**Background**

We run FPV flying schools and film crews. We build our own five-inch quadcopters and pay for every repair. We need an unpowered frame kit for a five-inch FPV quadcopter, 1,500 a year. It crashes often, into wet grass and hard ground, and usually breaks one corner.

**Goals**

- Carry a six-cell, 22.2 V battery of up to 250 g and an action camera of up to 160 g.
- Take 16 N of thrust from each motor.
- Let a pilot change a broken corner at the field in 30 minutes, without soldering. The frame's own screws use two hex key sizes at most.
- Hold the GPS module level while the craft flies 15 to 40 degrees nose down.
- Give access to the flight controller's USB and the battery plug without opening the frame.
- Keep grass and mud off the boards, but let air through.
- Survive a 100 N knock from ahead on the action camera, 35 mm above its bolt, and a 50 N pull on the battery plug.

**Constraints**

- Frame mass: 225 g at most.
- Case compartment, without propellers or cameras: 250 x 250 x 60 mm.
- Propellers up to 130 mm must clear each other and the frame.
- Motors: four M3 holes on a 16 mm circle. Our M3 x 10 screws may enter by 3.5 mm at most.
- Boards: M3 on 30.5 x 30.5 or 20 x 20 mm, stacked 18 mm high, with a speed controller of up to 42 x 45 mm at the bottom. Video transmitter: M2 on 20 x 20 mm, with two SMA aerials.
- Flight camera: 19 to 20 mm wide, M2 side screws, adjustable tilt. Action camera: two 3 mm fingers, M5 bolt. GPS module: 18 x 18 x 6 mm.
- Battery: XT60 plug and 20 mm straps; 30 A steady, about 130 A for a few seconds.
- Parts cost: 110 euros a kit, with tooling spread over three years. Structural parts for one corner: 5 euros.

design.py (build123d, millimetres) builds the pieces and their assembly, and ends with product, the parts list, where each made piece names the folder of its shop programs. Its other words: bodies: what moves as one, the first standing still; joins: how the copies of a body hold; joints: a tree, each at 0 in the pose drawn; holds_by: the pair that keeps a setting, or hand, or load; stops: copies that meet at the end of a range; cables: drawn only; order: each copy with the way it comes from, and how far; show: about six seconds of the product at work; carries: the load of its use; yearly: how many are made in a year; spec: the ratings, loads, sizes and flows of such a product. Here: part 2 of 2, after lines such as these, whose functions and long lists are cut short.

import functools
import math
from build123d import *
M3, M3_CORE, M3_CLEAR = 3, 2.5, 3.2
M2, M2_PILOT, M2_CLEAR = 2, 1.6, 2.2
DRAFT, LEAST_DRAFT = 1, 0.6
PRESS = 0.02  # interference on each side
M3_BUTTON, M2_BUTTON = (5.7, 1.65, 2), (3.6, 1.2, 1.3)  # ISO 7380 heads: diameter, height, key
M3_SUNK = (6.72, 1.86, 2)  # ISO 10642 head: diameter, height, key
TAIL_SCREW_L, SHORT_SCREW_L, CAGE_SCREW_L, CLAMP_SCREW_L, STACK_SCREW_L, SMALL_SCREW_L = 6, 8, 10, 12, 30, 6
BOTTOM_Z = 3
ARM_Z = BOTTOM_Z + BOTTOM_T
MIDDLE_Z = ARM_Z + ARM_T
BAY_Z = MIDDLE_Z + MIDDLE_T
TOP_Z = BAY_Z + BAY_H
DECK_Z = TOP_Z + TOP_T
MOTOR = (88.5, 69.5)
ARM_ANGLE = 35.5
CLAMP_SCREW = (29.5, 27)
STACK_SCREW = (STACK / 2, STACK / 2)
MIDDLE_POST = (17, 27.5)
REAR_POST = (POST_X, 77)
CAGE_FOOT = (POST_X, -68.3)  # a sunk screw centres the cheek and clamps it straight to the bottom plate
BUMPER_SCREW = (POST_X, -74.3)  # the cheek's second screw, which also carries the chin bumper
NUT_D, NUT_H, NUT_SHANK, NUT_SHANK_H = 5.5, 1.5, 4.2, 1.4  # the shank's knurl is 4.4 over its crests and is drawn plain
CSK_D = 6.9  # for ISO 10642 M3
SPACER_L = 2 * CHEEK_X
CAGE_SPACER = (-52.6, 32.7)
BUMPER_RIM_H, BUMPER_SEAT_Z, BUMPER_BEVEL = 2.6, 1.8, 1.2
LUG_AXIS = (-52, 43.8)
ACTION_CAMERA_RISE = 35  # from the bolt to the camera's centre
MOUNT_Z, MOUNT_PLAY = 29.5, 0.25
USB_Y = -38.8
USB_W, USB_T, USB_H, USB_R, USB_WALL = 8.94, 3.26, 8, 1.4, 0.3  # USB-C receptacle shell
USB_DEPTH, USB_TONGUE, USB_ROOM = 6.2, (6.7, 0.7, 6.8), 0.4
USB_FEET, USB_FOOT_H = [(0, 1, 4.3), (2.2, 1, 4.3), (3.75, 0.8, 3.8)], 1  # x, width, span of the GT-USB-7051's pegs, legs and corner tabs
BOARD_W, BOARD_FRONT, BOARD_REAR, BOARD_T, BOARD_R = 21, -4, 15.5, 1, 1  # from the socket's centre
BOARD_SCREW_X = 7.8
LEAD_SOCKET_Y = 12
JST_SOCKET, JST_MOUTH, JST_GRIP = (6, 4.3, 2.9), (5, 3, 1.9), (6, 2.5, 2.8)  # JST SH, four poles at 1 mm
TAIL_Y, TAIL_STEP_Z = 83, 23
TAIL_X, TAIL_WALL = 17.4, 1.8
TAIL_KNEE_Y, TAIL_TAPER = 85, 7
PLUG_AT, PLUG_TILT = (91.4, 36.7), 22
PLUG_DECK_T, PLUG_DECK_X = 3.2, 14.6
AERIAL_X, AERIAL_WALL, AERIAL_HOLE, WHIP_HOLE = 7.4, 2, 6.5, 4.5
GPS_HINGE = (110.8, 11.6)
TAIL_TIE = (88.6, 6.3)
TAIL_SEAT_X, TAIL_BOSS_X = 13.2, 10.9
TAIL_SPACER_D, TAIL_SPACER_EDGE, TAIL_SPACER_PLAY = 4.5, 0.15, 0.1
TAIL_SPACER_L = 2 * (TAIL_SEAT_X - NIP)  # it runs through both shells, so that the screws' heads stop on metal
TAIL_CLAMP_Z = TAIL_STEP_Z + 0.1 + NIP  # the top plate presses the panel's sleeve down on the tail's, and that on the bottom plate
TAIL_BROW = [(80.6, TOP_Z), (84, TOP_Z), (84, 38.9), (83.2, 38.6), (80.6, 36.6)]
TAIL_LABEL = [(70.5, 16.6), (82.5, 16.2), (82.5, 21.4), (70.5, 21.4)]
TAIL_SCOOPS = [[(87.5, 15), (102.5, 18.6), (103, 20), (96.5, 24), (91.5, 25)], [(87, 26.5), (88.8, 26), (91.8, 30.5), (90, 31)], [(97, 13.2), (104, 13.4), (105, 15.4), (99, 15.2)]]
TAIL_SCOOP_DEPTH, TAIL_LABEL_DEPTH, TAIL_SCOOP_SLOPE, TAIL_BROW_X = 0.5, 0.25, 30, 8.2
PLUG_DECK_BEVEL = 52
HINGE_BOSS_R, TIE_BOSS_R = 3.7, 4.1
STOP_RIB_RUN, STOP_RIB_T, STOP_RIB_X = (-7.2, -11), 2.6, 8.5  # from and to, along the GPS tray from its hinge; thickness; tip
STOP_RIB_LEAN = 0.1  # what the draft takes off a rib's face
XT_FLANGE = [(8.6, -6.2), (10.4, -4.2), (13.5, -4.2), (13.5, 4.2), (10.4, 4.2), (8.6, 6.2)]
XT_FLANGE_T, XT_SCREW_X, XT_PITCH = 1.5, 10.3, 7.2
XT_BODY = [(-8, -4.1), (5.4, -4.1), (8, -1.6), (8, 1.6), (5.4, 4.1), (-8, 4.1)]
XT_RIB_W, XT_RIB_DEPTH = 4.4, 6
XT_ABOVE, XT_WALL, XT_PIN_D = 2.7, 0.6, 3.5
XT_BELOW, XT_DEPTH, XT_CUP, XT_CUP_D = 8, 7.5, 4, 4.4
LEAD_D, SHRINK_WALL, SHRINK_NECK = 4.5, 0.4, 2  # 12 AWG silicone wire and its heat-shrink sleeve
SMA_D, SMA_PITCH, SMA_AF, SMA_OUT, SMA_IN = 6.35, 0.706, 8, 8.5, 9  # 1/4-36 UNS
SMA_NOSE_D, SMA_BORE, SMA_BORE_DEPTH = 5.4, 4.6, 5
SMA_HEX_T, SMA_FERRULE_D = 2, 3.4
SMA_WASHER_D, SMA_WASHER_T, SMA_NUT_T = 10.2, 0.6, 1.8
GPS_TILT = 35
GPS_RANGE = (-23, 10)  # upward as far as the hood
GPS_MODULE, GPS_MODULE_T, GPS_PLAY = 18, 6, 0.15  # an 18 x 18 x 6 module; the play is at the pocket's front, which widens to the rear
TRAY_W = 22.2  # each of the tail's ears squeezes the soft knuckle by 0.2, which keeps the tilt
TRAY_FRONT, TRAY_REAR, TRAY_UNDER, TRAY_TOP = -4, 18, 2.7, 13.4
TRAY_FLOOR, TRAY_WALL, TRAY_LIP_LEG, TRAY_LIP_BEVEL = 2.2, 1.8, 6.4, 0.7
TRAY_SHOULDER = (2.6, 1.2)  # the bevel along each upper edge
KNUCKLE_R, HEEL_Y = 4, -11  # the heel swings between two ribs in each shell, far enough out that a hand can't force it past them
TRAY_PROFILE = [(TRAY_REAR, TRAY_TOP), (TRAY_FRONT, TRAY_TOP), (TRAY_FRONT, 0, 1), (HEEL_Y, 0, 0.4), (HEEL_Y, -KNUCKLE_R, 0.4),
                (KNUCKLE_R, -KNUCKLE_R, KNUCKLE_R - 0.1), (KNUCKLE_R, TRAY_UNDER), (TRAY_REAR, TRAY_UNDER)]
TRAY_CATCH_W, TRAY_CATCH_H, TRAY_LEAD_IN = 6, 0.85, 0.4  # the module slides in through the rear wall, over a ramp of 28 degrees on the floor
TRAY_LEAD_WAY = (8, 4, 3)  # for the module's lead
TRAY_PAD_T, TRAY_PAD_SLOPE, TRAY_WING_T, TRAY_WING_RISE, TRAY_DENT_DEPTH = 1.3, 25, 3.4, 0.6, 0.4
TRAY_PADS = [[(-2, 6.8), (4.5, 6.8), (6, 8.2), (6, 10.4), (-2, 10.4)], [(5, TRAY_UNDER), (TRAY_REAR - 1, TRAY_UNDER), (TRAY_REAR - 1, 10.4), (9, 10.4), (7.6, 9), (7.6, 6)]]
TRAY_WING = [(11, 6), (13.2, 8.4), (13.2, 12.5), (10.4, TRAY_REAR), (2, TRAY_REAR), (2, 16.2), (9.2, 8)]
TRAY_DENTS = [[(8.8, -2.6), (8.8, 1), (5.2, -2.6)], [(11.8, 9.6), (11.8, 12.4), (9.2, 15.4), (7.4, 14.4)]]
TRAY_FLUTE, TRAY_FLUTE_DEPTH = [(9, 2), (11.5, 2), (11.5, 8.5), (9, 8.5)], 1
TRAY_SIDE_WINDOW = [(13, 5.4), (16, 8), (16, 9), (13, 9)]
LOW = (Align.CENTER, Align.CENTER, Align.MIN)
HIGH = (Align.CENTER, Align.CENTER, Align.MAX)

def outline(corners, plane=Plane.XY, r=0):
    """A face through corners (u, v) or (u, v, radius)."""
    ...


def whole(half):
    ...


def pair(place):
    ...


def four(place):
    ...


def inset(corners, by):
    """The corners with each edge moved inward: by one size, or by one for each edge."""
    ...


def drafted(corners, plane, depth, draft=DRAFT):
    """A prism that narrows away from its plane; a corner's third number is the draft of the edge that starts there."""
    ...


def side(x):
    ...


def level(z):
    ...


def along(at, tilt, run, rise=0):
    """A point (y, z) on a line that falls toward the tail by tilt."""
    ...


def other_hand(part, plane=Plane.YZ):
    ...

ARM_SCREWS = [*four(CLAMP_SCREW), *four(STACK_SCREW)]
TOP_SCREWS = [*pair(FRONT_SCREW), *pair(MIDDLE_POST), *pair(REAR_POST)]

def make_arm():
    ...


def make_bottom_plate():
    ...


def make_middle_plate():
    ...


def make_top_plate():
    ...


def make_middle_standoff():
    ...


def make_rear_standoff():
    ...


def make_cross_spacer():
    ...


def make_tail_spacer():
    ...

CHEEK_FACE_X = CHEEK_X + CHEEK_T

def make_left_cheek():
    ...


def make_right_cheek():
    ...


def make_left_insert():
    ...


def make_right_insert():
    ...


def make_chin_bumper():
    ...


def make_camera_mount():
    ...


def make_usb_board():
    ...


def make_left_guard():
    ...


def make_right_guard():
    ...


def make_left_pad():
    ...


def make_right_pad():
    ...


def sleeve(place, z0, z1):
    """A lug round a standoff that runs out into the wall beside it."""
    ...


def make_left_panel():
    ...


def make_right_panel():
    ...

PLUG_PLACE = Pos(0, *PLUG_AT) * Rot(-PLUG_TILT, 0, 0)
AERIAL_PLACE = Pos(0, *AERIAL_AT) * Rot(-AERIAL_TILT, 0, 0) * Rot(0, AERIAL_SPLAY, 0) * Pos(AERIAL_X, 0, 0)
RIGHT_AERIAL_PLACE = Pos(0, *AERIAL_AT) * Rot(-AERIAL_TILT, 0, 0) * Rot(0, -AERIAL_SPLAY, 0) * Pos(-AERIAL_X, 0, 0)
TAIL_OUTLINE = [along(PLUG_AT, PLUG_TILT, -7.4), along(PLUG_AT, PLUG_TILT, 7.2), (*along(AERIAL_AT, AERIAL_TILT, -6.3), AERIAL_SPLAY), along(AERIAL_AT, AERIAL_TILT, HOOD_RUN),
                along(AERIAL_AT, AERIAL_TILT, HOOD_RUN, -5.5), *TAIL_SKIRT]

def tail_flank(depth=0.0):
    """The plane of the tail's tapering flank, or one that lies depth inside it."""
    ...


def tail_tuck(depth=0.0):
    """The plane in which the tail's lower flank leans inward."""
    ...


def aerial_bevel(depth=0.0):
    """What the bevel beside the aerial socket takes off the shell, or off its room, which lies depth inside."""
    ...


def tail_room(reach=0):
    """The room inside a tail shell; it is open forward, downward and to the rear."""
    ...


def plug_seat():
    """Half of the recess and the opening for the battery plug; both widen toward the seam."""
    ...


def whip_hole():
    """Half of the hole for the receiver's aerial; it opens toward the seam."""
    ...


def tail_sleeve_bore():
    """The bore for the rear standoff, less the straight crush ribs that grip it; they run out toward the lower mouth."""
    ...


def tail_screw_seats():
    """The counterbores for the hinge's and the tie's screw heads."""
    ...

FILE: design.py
def tail_moulding():
    with BuildPart() as tuck:
        add(drafted([(TAIL_Y - 1.5, -2), (120, -2), (120, 20), (TAIL_Y - 1.5, 20)], side(TAIL_X + 0.5), -6, 15))
        split(bisect_by=tail_tuck(), keep=Keep.TOP)
    with BuildPart() as skin:
        add(drafted(TAIL_OUTLINE, side(0), TAIL_X))
        add([tuck.part, aerial_bevel()], mode=Mode.SUBTRACT)
        split(bisect_by=tail_flank(), keep=Keep.BOTTOM)
        split(bisect_by=Plane(PLUG_PLACE * Pos(PLUG_DECK_X, 0, 0) * Rot(0, PLUG_DECK_BEVEL, 0)), keep=Keep.BOTTOM)
    with BuildPart() as bosses:
        for place, r in ((GPS_HINGE, HINGE_BOSS_R), (TAIL_TIE, TIE_BOSS_R)):
            with Locations(side(TAIL_BOSS_X)), Locations(place):
                Cone(r, r + 0.1, 6, align=LOW)
        add(sleeve(REAR_POST, ARM_Z, TAIL_CLAMP_Z))
        # the rib that takes the plug's screw
        rib = [along(PLUG_AT, PLUG_TILT, run, rise) for run, rise in whole([(-XT_RIB_W / 2, -2), (-XT_RIB_W / 2, -XT_RIB_DEPTH)])]
        add(drafted(rib, side(TAIL_X), XT_BODY[2][0] + 0.3 - TAIL_X))
        # the ribs under and over the GPS tray's heel
        for end, face, way in zip(GPS_RANGE, (-KNUCKLE_R, 0), (-1, 1)):
            (rear, front), near, far = STOP_RIB_RUN, face - way * STOP_RIB_LEAN, face + way * STOP_RIB_T
            corners = ((rear, near), (rear, far), (front, far), (front, near))
            add(drafted([along(GPS_HINGE, GPS_TILT + end, run, rise) for run, rise in corners], side(TAIL_X), STOP_RIB_X - TAIL_X))
        add(skin.part, mode=Mode.INTERSECT)
    with BuildPart() as tail:
        add(skin.part)
        add(drafted(TAIL_BROW, side(0), TAIL_BROW_X))
        add(tail_room(), mode=Mode.SUBTRACT)
        add(bosses.part)
        add(drafted(TAIL_LABEL, side(TAIL_X), -TAIL_LABEL_DEPTH, TAIL_SCOOP_SLOPE), mode=Mode.SUBTRACT)
        for corners in TAIL_SCOOPS:
            add(drafted([(y - TAIL_KNEE_Y, z) for y, z in corners], tail_flank(), -TAIL_SCOOP_DEPTH, TAIL_SCOOP_SLOPE), mode=Mode.SUBTRACT)
        with Locations(side(TAIL_SEAT_X)), Locations(GPS_HINGE, TAIL_TIE):
            Cylinder((TAIL_SPACER_D + TAIL_SPACER_PLAY) / 2, 5, align=HIGH, mode=Mode.SUBTRACT)
        add([*tail_screw_seats(), tail_sleeve_bore(), plug_seat(), whip_hole()], mode=Mode.SUBTRACT)
    return tail.part


@functools.cache
def make_left_tail():
    with BuildPart() as tail:
        add(tail_moulding())
        with Locations(AERIAL_PLACE):
            Hole(AERIAL_HOLE / 2, AERIAL_WALL + 0.5)
        with Locations(PLUG_PLACE * Pos(XT_SCREW_X, 0, 0)):
            Hole(M2_PILOT / 2, XT_RIB_DEPTH + 0.5)
    return tail.part


def make_right_tail():
    return other_hand(make_left_tail())


POCKET_FRONT, POCKET_FLOOR = TRAY_FRONT + TRAY_WALL, TRAY_UNDER + TRAY_FLOOR
POCKET_L, POCKET_H = GPS_MODULE + GPS_PLAY, GPS_MODULE_T + GPS_PLAY
POCKET_FLARE = (TRAY_REAR - POCKET_FRONT) * math.tan(math.radians(LEAST_DRAFT))


def tray_pocket():
    """The module's pocket, open to the rear, less the catch on its floor; and the way for the lead."""
    section = whole([(POCKET_L / 2, POCKET_FLOOR), (POCKET_L / 2, POCKET_FLOOR + POCKET_H)])
    catch_y, crest, sill = POCKET_FRONT + POCKET_L, POCKET_FLOOR + TRAY_CATCH_H, POCKET_FLOOR - POCKET_FLARE
    with BuildPart() as pocket:
        loft([outline(inset(section, by), Plane.XZ.offset(-y)) for y, by in
              ((POCKET_FRONT, 0), (TRAY_REAR - 1, -POCKET_FLARE), (TRAY_REAR, [-POCKET_FLARE - TRAY_LEAD_IN] * 3 + [-POCKET_FLARE]))], ruled=True)
        extrude(outline([(catch_y, TRAY_UNDER), (catch_y, crest), (TRAY_REAR, sill), (TRAY_REAR, TRAY_UNDER)], side(0)), TRAY_CATCH_W / 2, both=True, mode=Mode.SUBTRACT)
        with Locations((0, TRAY_FRONT, POCKET_FLOOR + 1)):
            Box(*TRAY_LEAD_WAY, align=LOW)
    return pocket.part


def tray_mouth():
    """The opening over the module's aerial, between four bevelled corner lips."""
    half, middle, leg = GPS_MODULE / 2, POCKET_FRONT + POCKET_L / 2, TRAY_LIP_LEG
    corners = whole([(half - leg, middle - half), (half, middle - half + leg), (half, middle + half - leg), (half - leg, middle + half)])
    top = TRAY_TOP + TRAY_WING_RISE
    with BuildPart() as mouth:
        loft([outline(inset(corners, by), level(z)) for z, by in ((POCKET_FLOOR + POCKET_H - 0.5, 0), (TRAY_TOP - TRAY_LIP_BEVEL, -0.05), (top, [-TRAY_LIP_BEVEL - TRAY_WING_RISE, -0.1] * 4))], ruled=True)
    return mouth.part


@functools.cache
def make_gps_tray():
    wide, (drop, lean) = TRAY_W / 2, TRAY_SHOULDER
    crown = wide * math.tan(math.radians(LEAST_DRAFT))
    radii = [c[2] if len(c) > 2 else 0 for c in TRAY_PROFILE]
    at_seam = [(*p, r) for p, r in zip(inset(TRAY_PROFILE, [0, *[-crown] * (len(TRAY_PROFILE) - 2), 0]), radii)]
    with BuildPart() as tray:
        loft([outline(at_seam, side(0)), outline(TRAY_PROFILE, side(wide))], ruled=True)
        split(bisect_by=Plane((wide - lean, 0, TRAY_TOP), z_dir=(drop, 0, lean)), keep=Keep.BOTTOM)
        for corners in TRAY_PADS:
            add(drafted(corners, side(wide), TRAY_PAD_T, TRAY_PAD_SLOPE))
        extrude(outline(TRAY_WING, level(TRAY_TOP + TRAY_WING_RISE)), TRAY_WING_T, dir=(0, 0, -1))
        for corners, z in zip(TRAY_DENTS, (TRAY_TOP, TRAY_TOP + TRAY_WING_RISE)):
            extrude(outline(corners, level(z)), TRAY_DENT_DEPTH, dir=(0, 0, -1), mode=Mode.SUBTRACT)
        for corners, depth in ((TRAY_FLUTE, TRAY_FLUTE_DEPTH), (TRAY_SIDE_WINDOW, wide / 2)):
            add(drafted(corners, side(wide + TRAY_PAD_T), -depth), mode=Mode.SUBTRACT)
        bore = (TAIL_SPACER_D + TAIL_SPACER_PLAY) / 2
        with Locations(side(0)):
            Cone(bore, bore + crown, wide, align=LOW, mode=Mode.SUBTRACT)
        mirror(about=Plane.YZ)
        add([tray_pocket(), tray_mouth()], mode=Mode.SUBTRACT)
    return tray.part


# ======== Bought parts
def button_screw(d, length, head, high, key):
    with BuildPart() as screw:
        with BuildSketch(Plane.XZ):
            with BuildLine():
                Polyline((head / 2, 0.25), (head / 2, 0), (d / 2, 0), (d / 2, 0.35 - length), (d / 2 - 0.35, -length), (0, -length), (0, high), (key * 0.62, high))
                RadiusArc((key * 0.62, high), (head / 2, 0.25), head * 0.55)
            make_face()
        revolve(axis=Axis.Z)
        with BuildSketch(level(high)):
            RegularPolygon(key / 2, 6, major_radius=False)
        extrude(amount=-high * 0.65, mode=Mode.SUBTRACT)
    return screw.part


def make_tail_screw():
    return button_screw(M3, TAIL_SCREW_L, *M3_BUTTON)


def make_short_screw():
    return button_screw(M3, SHORT_SCREW_L, *M3_BUTTON)


def make_cage_screw():
    return button_screw(M3, CAGE_SCREW_L, *M3_BUTTON)


def make_clamp_screw():
    return button_screw(M3, CLAMP_SCREW_L, *M3_BUTTON)


def make_stack_screw():
    return button_screw(M3, STACK_SCREW_L, *M3_BUTTON)


def make_small_screw():
    return button_screw(M2, SMALL_SCREW_L, *M2_BUTTON)


def make_sunk_screw():
    head, high, key = M3_SUNK
    with BuildPart() as screw:
        Cylinder(M3 / 2, SHORT_SCREW_L, align=HIGH)
        Cone(M3 / 2, head / 2, high, align=HIGH)
        with BuildSketch():
            RegularPolygon(key / 2, 6, major_radius=False)
        extrude(amount=-high * 0.6, mode=Mode.SUBTRACT)
    return screw.part


def make_press_nut():
    with BuildPart() as nut:
        Cylinder(NUT_D / 2, NUT_H, align=LOW)
        chamfer(nut.edges().sort_by(Axis.Z)[-1], 0.2)
        Cylinder(NUT_SHANK / 2 + PRESS, NUT_SHANK_H, align=HIGH)
        Hole(M3 / 2)
    return nut.part


def make_xt60_body():
    with BuildPart() as body:
        extrude(outline(whole(XT_FLANGE), r=0.5), -XT_FLANGE_T)
        extrude(outline(XT_BODY, level(-XT_BELOW), XT_WALL), XT_BELOW + XT_ABOVE)
        extrude(outline(inset(XT_BODY, XT_WALL), level(XT_ABOVE)), -XT_DEPTH, mode=Mode.SUBTRACT)
        with Locations(pair((XT_SCREW_X, 0))):
            Hole(M2_CLEAR / 2)
        with Locations(pair((XT_PITCH / 2, 0))):
            Hole(XT_PIN_D / 2)
    return body.part


def make_xt60_pin():
    with BuildPart() as pin:
        with Locations((0, 0, -XT_BELOW)):
            Cylinder(XT_PIN_D / 2, XT_BELOW + XT_ABOVE - 0.6, align=LOW)
            fillet(pin.edges().sort_by(Axis.Z)[-1], 0.6)
            Cylinder(XT_CUP_D / 2, XT_CUP, align=HIGH)
        with Locations((0, 0, XT_ABOVE)):
            Cylinder(0.8, 6, align=HIGH, mode=Mode.SUBTRACT)
            for angle in (45, -45):
                Box(4, 0.4, 6, rotation=(0, 0, angle), align=HIGH, mode=Mode.SUBTRACT)
    return pin.part


def make_shrink_sleeve():
    cup, lead = XT_CUP_D / 2 - PRESS, LEAD_D / 2 + 0.2
    with BuildPart() as shrunk:
        with BuildSketch(Plane.XZ):
            Polygon((cup, 0), (cup, -XT_CUP), (lead, -XT_CUP - SHRINK_NECK), (lead + SHRINK_WALL, -XT_CUP - SHRINK_NECK), (cup + SHRINK_WALL, -XT_CUP), (cup + SHRINK_WALL, 0), align=None)
        revolve(axis=Axis.Z)
    return shrunk.part


def make_sma_body():
    with BuildPart() as body:
        with Locations((0, 0, -AERIAL_WALL)):
            Cylinder(SMA_D / 2, SMA_OUT + AERIAL_WALL - 1, align=LOW)
            Cylinder(SMA_NOSE_D / 2, SMA_OUT + AERIAL_WALL, align=LOW)
            Cylinder(SMA_FERRULE_D / 2, SMA_IN - AERIAL_WALL, align=HIGH)
        with BuildSketch(level(-AERIAL_WALL)):
            RegularPolygon(SMA_AF / 2, 6, major_radius=False)
        extrude(amount=-SMA_HEX_T)
        with Locations((0, 0, SMA_OUT)):
            Cylinder(SMA_BORE / 2, SMA_BORE_DEPTH, align=HIGH, mode=Mode.SUBTRACT)
    return body.part


def make_sma_insulator():
    with BuildPart() as insulator:
        Cylinder(SMA_BORE / 2, SMA_BORE_DEPTH - 1.9, align=LOW)
        Hole(0.5)
    return insulator.part


def make_sma_washer():
    with BuildPart() as washer:
        Cylinder(SMA_WASHER_D / 2, SMA_WASHER_T, align=LOW)
        Hole(AERIAL_HOLE / 2)
    return washer.part


def make_sma_nut():
    with BuildPart() as nut:
        with BuildSketch():
            RegularPolygon(SMA_AF / 2, 6, major_radius=False)
            Circle(SMA_D / 2, mode=Mode.SUBTRACT)
        extrude(amount=SMA_NUT_T)
    return nut.part


def make_usb_shell():
    with BuildPart() as shell:
        with BuildSketch():
            RectangleRounded(USB_W, USB_T, USB_R)
            offset(amount=-USB_WALL, mode=Mode.SUBTRACT)
        extrude(amount=USB_H)
        with BuildSketch():
            for x, width, span in USB_FEET:
                with Locations(pair((x, 0))):
                    Rectangle(width, span)
            RectangleRounded(USB_W - USB_WALL, USB_T - USB_WALL, USB_R, mode=Mode.SUBTRACT)
        extrude(amount=USB_FOOT_H)
    return shell.part


def make_usb_tongue():
    with BuildPart() as tongue:
        with BuildSketch():
            RectangleRounded(USB_W, USB_T, USB_R)
            offset(amount=PRESS - USB_WALL)
        extrude(amount=USB_H - USB_DEPTH)
        Box(*USB_TONGUE, align=LOW)
    return tongue.part


def make_lead_socket():
    with BuildPart() as socket:
        Box(*JST_SOCKET, align=LOW)
        with Locations((0, JST_SOCKET[1] / 2, JST_SOCKET[2] / 2)):
            Box(*JST_MOUTH, align=(Align.CENTER, Align.MAX, Align.CENTER), mode=Mode.SUBTRACT)
    return socket.part


def make_lead_plug():
    with BuildPart() as plug:
        Box(JST_MOUTH[0] + 2 * PRESS, JST_GRIP[1], JST_MOUTH[2], align=(Align.CENTER, Align.MAX, Align.CENTER))
        Box(*JST_GRIP, align=(Align.CENTER, Align.MIN, Align.CENTER))
    return plug.part


def make_coax_plug():
    with BuildPart() as plug:
        Cylinder(1.2, 2, align=LOW)
        with Locations((0, 2, 0.3)):
            Box(1.6, 3, 1.7, align=LOW)
    return plug.part


# ======== Places
UPSIDE_DOWN = Rot(180, 0, 0)
TO_LEFT, TO_RIGHT = Rot(0, 90, 0), Rot(0, -90, 0)
SUNK_BY = (CSK_D - M3_SUNK[0]) / 2
TRAY_PLACE = Pos(0, *GPS_HINGE) * Rot(-GPS_TILT, 0, 0)
BOARD_PLACE = Pos(0, USB_Y, MOUNT_Z - BOARD_T)
LEAD_START = (0, USB_Y + LEAD_SOCKET_Y + JST_SOCKET[1] / 2, MOUNT_Z + JST_SOCKET[2] / 2)
LEAD_END = (0, 27, BAY_Z + JST_GRIP[2] / 2)
COAX_END = (7, 41, ARM_Z)
BATTERY_LEAD_END_Y = 10  # the leads run on past the speed controller's pads, and the buyer trims them


def motor_place(sx, sy):
    return Pos(sx * MOTOR[0], sy * MOTOR[1], 0) * Rot(0, 0, 90 * (1 - sx) + sx * sy * ARM_ANGLE)


def arm_place(sx, sy):
    """Two of the four arms lie turned over."""
    return motor_place(sx, sy) * (Pos(0, 0, ARM_Z) if sx == sy else Pos(0, 0, MIDDLE_Z) * UPSIDE_DOWN)


def across(place, x):
    """A screw from each side, with its head bearing at x."""
    return [Pos(x, *place) * TO_LEFT, Pos(-x, *place) * TO_RIGHT]


if __name__ == "__main__":
    arm, spacer, sunk_screw = make_arm(), make_tail_spacer(), make_sunk_screw()
    tail_screw, short_screw, cage_screw, small_screw = make_tail_screw(), make_short_screw(), make_cage_screw(), make_small_screw()
    aerials = [AERIAL_PLACE, RIGHT_AERIAL_PLACE]
    assembly = Compound(children=[
        Pos(0, 0, BOTTOM_Z) * make_bottom_plate(),  # Bottom plate-1
        *[arm_place(sx, sy) * arm for sx, sy in four((1, 1))],  # Arm
        Pos(0, 0, MIDDLE_Z) * make_middle_plate(),  # Middle plate-1
        Pos(0, 0, TOP_Z) * make_top_plate(),  # Top plate-1
        *[Pos(*p, BAY_Z) * make_middle_standoff() for p in pair(MIDDLE_POST)],  # Middle standoff
        *[Pos(*p, ARM_Z) * make_rear_standoff() for p in pair(REAR_POST)],  # Rear standoff
        Pos(-SPACER_L / 2, *CAGE_SPACER) * TO_LEFT * make_cross_spacer(),  # Cross spacer-1
        *[Pos(-TAIL_SPACER_L / 2, *p) * TO_LEFT * spacer for p in (TAIL_TIE, GPS_HINGE)],  # Tail spacer
        Pos() * make_left_cheek(),  # Left cheek-1
        Pos() * make_right_cheek(),  # Right cheek-1
        Pos() * make_left_insert(),  # Left camera insert-1
        Pos() * make_right_insert(),  # Right camera insert-1
        Pos() * make_chin_bumper(),  # Chin bumper-1
        Pos() * make_camera_mount(),  # Action camera mount-1
        Pos() * make_left_panel(),  # Left side panel-1
        Pos() * make_right_panel(),  # Right side panel-1
        Pos() * make_left_tail(),  # Left tail shell-1
        Pos() * make_right_tail(),  # Right tail shell-1
        TRAY_PLACE * make_gps_tray(),  # GPS tray-1
        *[motor_place(s, s) * make_left_guard() for s in (1, -1)],  # Left arm guard
        *[motor_place(s, -s) * make_right_guard() for s in (1, -1)],  # Right arm guard
        Pos(0, 0, DECK_Z) * make_left_pad(),  # Left battery pad-1
        Pos(0, 0, DECK_Z) * make_right_pad(),  # Right battery pad-1
        BOARD_PLACE * make_usb_board(),  # USB board-1
        Pos(0, USB_Y, MOUNT_Z) * make_usb_shell(),  # USB socket shell-1
        Pos(0, USB_Y, MOUNT_Z) * make_usb_tongue(),  # USB socket tongue-1
        Pos(0, USB_Y + LEAD_SOCKET_Y, MOUNT_Z) * make_lead_socket(),  # Lead socket-1
        *[Pos(*p) * turn * make_lead_plug() for p, turn in ((LEAD_START, Rot()), (LEAD_END, UPSIDE_DOWN))],  # Lead plug
        PLUG_PLACE * make_xt60_body(),  # Battery plug-1
        *[PLUG_PLACE * Pos(x, 0, 0) * make_xt60_pin() for x in (XT_PITCH / 2, -XT_PITCH / 2)],  # Battery plug pin
        *[PLUG_PLACE * Pos(x, 0, -XT_BELOW) * make_shrink_sleeve() for x in (XT_PITCH / 2, -XT_PITCH / 2)],  # Shrink sleeve
        *[place * make_sma_body() for place in aerials],  # SMA socket
        *[place * Pos(0, 0, SMA_OUT - SMA_BORE_DEPTH) * make_sma_insulator() for place in aerials],  # SMA insulator
        *[place * make_sma_washer() for place in aerials],  # SMA washer
        *[place * Pos(0, 0, SMA_WASHER_T) * make_sma_nut() for place in aerials],  # SMA nut
        *[Pos(*p) * make_coax_plug() for p in pair(COAX_END)],  # Coax plug
        *[Pos(*p, BAY_Z - NUT_H) * make_press_nut() for p in ARM_SCREWS],  # Press nut
        *[Pos(*p, BOTTOM_Z) * UPSIDE_DOWN * make_clamp_screw() for p in four(CLAMP_SCREW)],  # Clamp screw
        *[Pos(*p, BOTTOM_Z) * UPSIDE_DOWN * make_stack_screw() for p in four(STACK_SCREW)],  # Stack screw
        *[Pos(*p, MIDDLE_Z + SUNK_BY) * UPSIDE_DOWN * sunk_screw for p in pair(MIDDLE_POST)],  # Sunk screw
        *[Pos(*p, BOTTOM_Z + SUNK_BY) * UPSIDE_DOWN * sunk_screw for p in pair(CAGE_FOOT)],  # Sunk screw
        *[Pos(*p, DECK_Z) * short_screw for p in TOP_SCREWS],  # Top screw
        *[Pos(*p, BOTTOM_Z) * UPSIDE_DOWN * short_screw for p in pair(REAR_POST)],  # Standoff screw
        *[place * cage_screw for place in across(CAGE_SPACER, CHEEK_FACE_X)],  # Cage screw
        *[Pos(*p, BUMPER_SEAT_Z) * UPSIDE_DOWN * short_screw for p in pair(BUMPER_SCREW)],  # Foot screw
        *[place * tail_screw for place in across(GPS_HINGE, TAIL_SPACER_L / 2)],  # Hinge screw
        *[place * tail_screw for place in across(TAIL_TIE, TAIL_SPACER_L / 2)],  # Tail screw
        *[PLUG_PLACE * Pos(*p) * small_screw for p in pair((XT_SCREW_X, 0, 0))],  # Small screw
        *[BOARD_PLACE * Pos(*p) * UPSIDE_DOWN * small_screw for p in pair((BOARD_SCREW_X, 0, 0))],  # Small screw
    ])


def copies(name, *numbers):
    return [f"{name}-{n}" for n in numbers]


def made(folder, material, finish):
    return {"folder": folder, "material": material, "finish": finish}


def thread(male, d, pitch, z0, z1):
    return [{"male": male, "d": d, "pitch": pitch, "from": [0, 0, z0], "to": [0, 0, z1]}]


def wire(d, colour, *points):
    return {"d": d, "finish": f"{colour} plastic", "through": [["frame", list(at), list(way)] for at, way in points]}


def battery_lead(x, colour):
    start = PLUG_PLACE * Pos(x, 0, -XT_BELOW - XT_CUP)
    down = -Plane(start).z_dir
    return wire(LEAD_D, colour, (start.position, down), ((x, 74, 17), (0, -1, 0)), ((x, 48, 19.5), (0, -1, 0)), ((x * 2, BATTERY_LEAD_END_Y, 20), (0, -1, 0)))


def coax_lead(place, end):
    start = place * Pos(0, 0, -SMA_IN)
    x, y, z = end
    return wire(1.13, "grey", (start.position, -Plane(start).z_dir), ((x * 0.8, 86, 12.5), (0, -1, 0)), ((x, 65, 10), (0, -1, 0)), ((x, y + 3.5, z + 1.15), (0, -1, 0)))


def usb_wire(pin, colour, lane, lift):
    """One wire of the USB lead; lane and lift are its place in the slack loop."""
    x = 2.5 - pin
    start, end = Vector(LEAD_START) + Vector(x, JST_GRIP[1], 0), Vector(LEAD_END) + Vector(x, -JST_GRIP[1], 0)
    return wire(0.8, colour, (start, (0, 1, 0)), ((5 + lane, -3, 25 + lift), (0.5, 1, 0)), ((9 + 1.2 * lane, 8, 24.5 + lift), (0, 1, 0)), ((3 + lane, 17, 23 + lift), (-0.5, 1, -0.6)), (end, (0, 1, 0)))


CARBON = ("phenolic laminate", "#454951 plastic")
ANODISED = "#26262b anodised aluminium"
SHELL = ("PC", "#1d1c22 plastic")
SOFT = ("TPU", "#45464b plastic")
SOFT_BLACK = ("TPU", "#2e2e33 plastic")
SILICONE = ("silicone", "#35353a rubber")
GRIP = ("rubber CR", "#48484d rubber")
XT60, SMA, USB_C = "XT60E1-M panel plug, 30 A steady, 60 A peak", "SMA bulkhead socket 1/4-36 on a 1.13 mm coaxial lead", "USB-C receptacle, vertical, 16 pins, 3 A"
UP, DOWN, LEFT, RIGHT = [0, 0, 1], [0, 0, -1], [1, 0, 0], [-1, 0, 0]


def put(names, way=None, travel=15):
    step = {"put": [names] if isinstance(names, str) else names}
    return step | {"from": list(way), "travel": travel} if way else step


def tail_half(n, hand, place):
    out = Plane(place).z_dir
    return {"group": f"{hand} tail", "steps": [put(f"{hand} tail shell-1"), put([f"SMA socket-{n}", f"SMA insulator-{n}"], -out, 12), put(f"SMA washer-{n}", out), put(f"SMA nut-{n}", out)]}


product = {
    "name": "Five-inch FPV quadcopter frame",
    "yearly": 1500,
    "pieces": {
        "Bottom plate": made("bottom_plate", *CARBON),
        "Middle plate": made("middle_plate", *CARBON),
        "Top plate": made("top_plate", *CARBON),
        "Arm": made("arm", *CARBON),
        "Middle standoff": made("middle_standoff", "aluminium 6061-T6", ANODISED),
        "Rear standoff": made("rear_standoff", "aluminium 6061-T6", ANODISED),
        "Cross spacer": made("cross_spacer", "aluminium 6061-T6", ANODISED),
        "Tail spacer": made("tail_spacer", "aluminium 6061-T6", ANODISED),
        "Left cheek": made("left_cheek", "aluminium 7075-T6", ANODISED),
        "Right cheek": made("right_cheek", "aluminium 7075-T6", ANODISED),
        "Left camera insert": made("left_insert", *SILICONE),
        "Right camera insert": made("right_insert", *SILICONE),
        "Chin bumper": made("chin_bumper", *SOFT),
        "Action camera mount": made("camera_mount", *SOFT_BLACK),
        "Left side panel": made("left_panel", *SHELL),
        "Right side panel": made("right_panel", *SHELL),
        "Left tail shell": made("left_tail", "PC", "#3c3b3e plastic"),
        "Right tail shell": made("right_tail", "PC", "#3c3b3e plastic"),
        "GPS tray": made("gps_tray", *SOFT_BLACK),
        "Left arm guard": made("left_guard", *SOFT),
        "Right arm guard": made("right_guard", *SOFT),
        "Left battery pad": made("left_pad", *GRIP),
        "Right battery pad": made("right_pad", *GRIP),
        "USB board": made("usb_board", "FR4", "black"),
        "USB socket shell": {"bought": USB_C, "material": "stainless steel 304", "finish": "nickel", "grams": 0.5},
        "USB socket tongue": {"bought": USB_C, "material": "PBT", "finish": "black plastic", "grams": 0.2},
        "Lead socket": {"bought": "JST SH socket SM04B-SRSS-TB, 4 poles, 1 A", "material": "PA6", "finish": "white plastic", "grams": 0.1},
        "Lead plug": {"bought": "JST SH plug SHR-04V-S, 4 poles, 1 A", "material": "PBT", "finish": "white plastic", "grams": 0.1},
        "Battery plug": {"bought": XT60, "material": "PA6", "finish": "#38383c plastic", "grams": 1.2},
        "Battery plug pin": {"bought": XT60, "material": "brass", "finish": "gold", "grams": 1.2},
        "Shrink sleeve": {"bought": "polyolefin heat-shrink tube 6.4 / 3.2, 6 long", "material": "LDPE", "finish": "black plastic", "grams": 0.1},
        "SMA socket": {"bought": SMA, "material": "brass", "finish": "gold", "grams": 2.8, "threads": thread(True, SMA_D, SMA_PITCH, SMA_OUT - 1, -AERIAL_WALL)},
        "SMA insulator": {"bought": SMA, "material": "PTFE", "finish": "white plastic", "grams": 0.1},
        "SMA washer": {"bought": "SMA washer 6.5 x 10.2", "material": "brass", "finish": "gold", "grams": 0.2},
        "SMA nut": {"bought": "SMA nut 1/4-36, 8 across flats", "material": "brass", "finish": "gold", "grams": 0.4, "threads": thread(False, SMA_D, SMA_PITCH, SMA_NUT_T, 0)},

        "Coax plug": {"bought": "U.FL coaxial plug", "material": "brass", "finish": "gold", "grams": 0.1},
        "Press nut": {"bought": "knurled press nut M3 for carbon plate, 5.5 x 1.5", "material": "steel", "finish": "blackened steel", "grams": 0.3, "threads": thread(False, M3, 0.5, NUT_H, -NUT_SHANK_H)},
        "Clamp screw": {"bought": "ISO7380 M3x12", "finish": "nickel"},
        "Stack screw": {"bought": "ISO7380 M3x30", "finish": "nickel"},
        "Sunk screw": {"bought": "ISO10642 M3x8", "finish": "nickel"},
        "Top screw": {"bought": "ISO7380 M3x8", "finish": "nickel"},
        "Standoff screw": {"bought": "ISO7380 M3x8", "finish": "nickel"},
        "Cage screw": {"bought": "ISO7380 M3x10", "finish": "nickel"},
        "Foot screw": {"bought": "ISO7380 M3x8", "finish": "nickel"},
        "Hinge screw": {"bought": "ISO7380 M3x6", "finish": "nickel"},
        "Tail screw": {"bought": "ISO7380 M3x6", "finish": "blackened steel"},
        "Small screw": {"bought": "thread-forming button head screw M2 x 6", "material": "steel", "finish": "blackened steel", "grams": 0.2, "threads": thread(True, M2, -0.4, 0, -SMALL_SCREW_L)},
    },
    "bodies": {"frame": ["Bottom plate-1"], "tray": ["GPS tray-1"]},
    "joins": [
        *[[nut, "Middle plate-1", "press"] for nut in copies("Press nut", *range(1, 9))],
        *[[f"{hand} camera insert-1", f"{hand} cheek-1", "press"] for hand in ("Left", "Right")],
        *[[f"{hand} battery pad-1", "Top plate-1", "glue"] for hand in ("Left", "Right")],  # self-adhesive backing
        *[[f"Shrink sleeve-{n}", f"Battery plug pin-{n}", "press"] for n in (1, 2)],  # shrunk on with hot air
        *[[f"{hand} tail shell-1", f"Rear standoff-{n}", "press"] for n, hand in ((1, "Left"), (2, "Right"))],  # crush ribs
        # The pegs hold the guards as the frame is sold; in use each motor's four screws clamp them.
        ["Left arm guard-1", "Arm-3", "press"], ["Left arm guard-2", "Arm-2", "press"], ["Right arm guard-1", "Arm-1", "press"], ["Right arm guard-2", "Arm-4", "press"],
        ["USB socket shell-1", "USB board-1", "solder"], ["USB socket tongue-1", "USB socket shell-1", "press"], ["Lead socket-1", "USB board-1", "solder"], ["Lead plug-1", "Lead socket-1", "press"],
        # These plugs hang on their leads and lie in the bays until the buyer's boards take them
        ["Lead plug-2", "Middle plate-1", "rests"], *[[plug, "Bottom plate-1", "rests"] for plug in copies("Coax plug", 1, 2)],
    ],
    "joints": [{"name": "GPS tilt", "type": "hinge", "on": "frame", "moves": "tray", "at": [0, *GPS_HINGE], "axis": RIGHT, "range": list(GPS_RANGE), "holds_by": ["GPS tray-1", "Left tail shell-1"]}],
    "stops": [{"joint": "GPS tilt", "at": end, "between": ["GPS tray-1", "Left tail shell-1"]} for end in GPS_RANGE],
    # Battery rail: 6 cells, 22.2 V, 30 A steady, from the XT60 plug by two 12 AWG leads to the centre bay, where the buyer's speed controller takes it. Pulling the plug is the stop.
    # USB rail: 5 V, 0.5 A, with D+ and D-, from the USB-C socket over its board, where a TVS array clamps all three, and the four-wire lead to the buyer's flight controller.
    # That lead is wired pin to pin, so its far plug lies on its back: 1 VBUS red, 2 D- white, 3 D+ yellow, 4 GND black.
    # Video: two coaxial leads from the SMA sockets to U.FL plugs in the rear bay. The kit has no motor, brake, encoder, sensor or fan.
    "cables": [battery_lead(-XT_PITCH / 2, "red"), battery_lead(XT_PITCH / 2, "black"),
               *[coax_lead(place, end) for place, end in zip((AERIAL_PLACE, RIGHT_AERIAL_PLACE), pair(COAX_END))],
               usb_wire(1, "red", 0.5, 0), usb_wire(2, "white", -0.5, 0), usb_wire(3, "yellow", 1.5, 2), usb_wire(4, "black", -1.5, 0)],
    "order": [
        {"group": "clamp", "steps": [put("Middle plate-1"), put(copies("Press nut", *range(1, 9)), UP), put(copies("Middle standoff", 1, 2), UP), put(copies("Sunk screw", 1, 2), DOWN)]},
        {"group": "USB", "steps": [put("USB board-1"), put(["USB socket shell-1", "USB socket tongue-1"], UP), put("Lead socket-1", UP), put("Lead plug-1", [0, 1, 0])]},
        {"group": "mount", "steps": [put("Action camera mount-1"), put("@USB", DOWN), put(copies("Small screw", 3, 4), DOWN), put("Cross spacer-1", LEFT, 30)]},
        *[{"group": f"{hand} cheek", "steps": [put(f"{hand} cheek-1"), put(f"{hand} camera insert-1", way)]} for hand, way in (("Left", RIGHT), ("Right", LEFT))],
        {"group": "cage", "steps": [put("@mount"), put("@Left cheek", LEFT), put("@Right cheek", RIGHT), put("Cage screw-1", LEFT), put("Cage screw-2", RIGHT)]},
        tail_half(1, "Left", AERIAL_PLACE), tail_half(2, "Right", RIGHT_AERIAL_PLACE),
        {"group": "plug", "steps": [put(["Battery plug-1", *copies("Battery plug pin", 1, 2)]), put(copies("Shrink sleeve", 1, 2), -Plane(PLUG_PLACE).z_dir)]},
        {"group": "tail", "steps": [put("@Left tail"), put(copies("Tail spacer", 1, 2), RIGHT, 30), put(["Hinge screw-1", "Tail screw-1"], LEFT), put("GPS tray-1", RIGHT, 40), put("@Right tail", RIGHT, 30),
                                    put(["Hinge screw-2", "Tail screw-2"], RIGHT), put("@plug", Plane(PLUG_PLACE).z_dir, 20), put(copies("Small screw", 1, 2), Plane(PLUG_PLACE).z_dir)]},
        put("Bottom plate-1"),
        *[put(arm_copy, UP) for arm_copy in copies("Arm", 1, 2, 3, 4)],
        put("@clamp", UP),
        put([*copies("Clamp screw", 1, 2, 3, 4), *copies("Stack screw", 1, 2, 3, 4)], DOWN, 35),
        put(copies("Rear standoff", 1, 2), UP),
        put(copies("Standoff screw", 1, 2), DOWN),
        put("@tail", UP, 40),
        put([*copies("Coax plug", 1, 2), "Lead plug-2"], UP, 35),
        put(["Left side panel-1", "Right side panel-1"], UP, 40),
        put("@cage", [0, -1, 0], 60),
        put(copies("Sunk screw", 3, 4), DOWN),
        put("Chin bumper-1", DOWN),
        put(copies("Foot screw", 1, 2), DOWN),
        put("Top plate-1", UP, 20),
        put(copies("Top screw", *range(1, 7)), UP),
        put(["Left battery pad-1", "Right battery pad-1"], UP),
        put([*copies("Left arm guard", 1, 2), *copies("Right arm guard", 1, 2)], DOWN),
    ],
    "show": [{"move": {"GPS tilt": GPS_RANGE[0]}, "seconds": 1.5}, {"move": {"GPS tilt": GPS_RANGE[1]}, "seconds": 2}, {"move": {"GPS tilt": -12}, "seconds": 1.5}, {"move": {"GPS tilt": 0}, "seconds": 1}],
    # A 250 g battery and a 160 g action camera pull nine times their weight at full thrust.
    "carries": [{"on": ["Left battery pad-1", "Right battery pad-1"], "newtons": 22}, {"on": ["Action camera mount-1"], "newtons": 14}],
    "spec": {"grams": 207, "volts": 22.2, "size": [222, 220, 50],
             "mates": [["Arm-1", "PCD 16"], ["Middle plate-1", "holes 30.5"], ["Middle plate-1", "holes 20"], ["Bottom plate-1", "holes 20"]],
             "loads": [*[{"on": f"Arm-{n + 1}", "newtons": 16, "way": UP, "at": [*p, MIDDLE_Z]} for n, p in enumerate(four(MOTOR))],  # full thrust
                       {"on": "Battery plug-1", "newtons": 50, "way": list(Plane(PLUG_PLACE).z_dir), "at": [0, *PLUG_AT]},  # pulling the battery's plug
                       {"on": "Action camera mount-1", "newtons": 100, "way": [0, 1, 0], "at": [0, LUG_AXIS[0], LUG_AXIS[1] + ACTION_CAMERA_RISE]},  # a knock on the camera
                       {"joint": "GPS tilt", "newtons": 50}]},
}
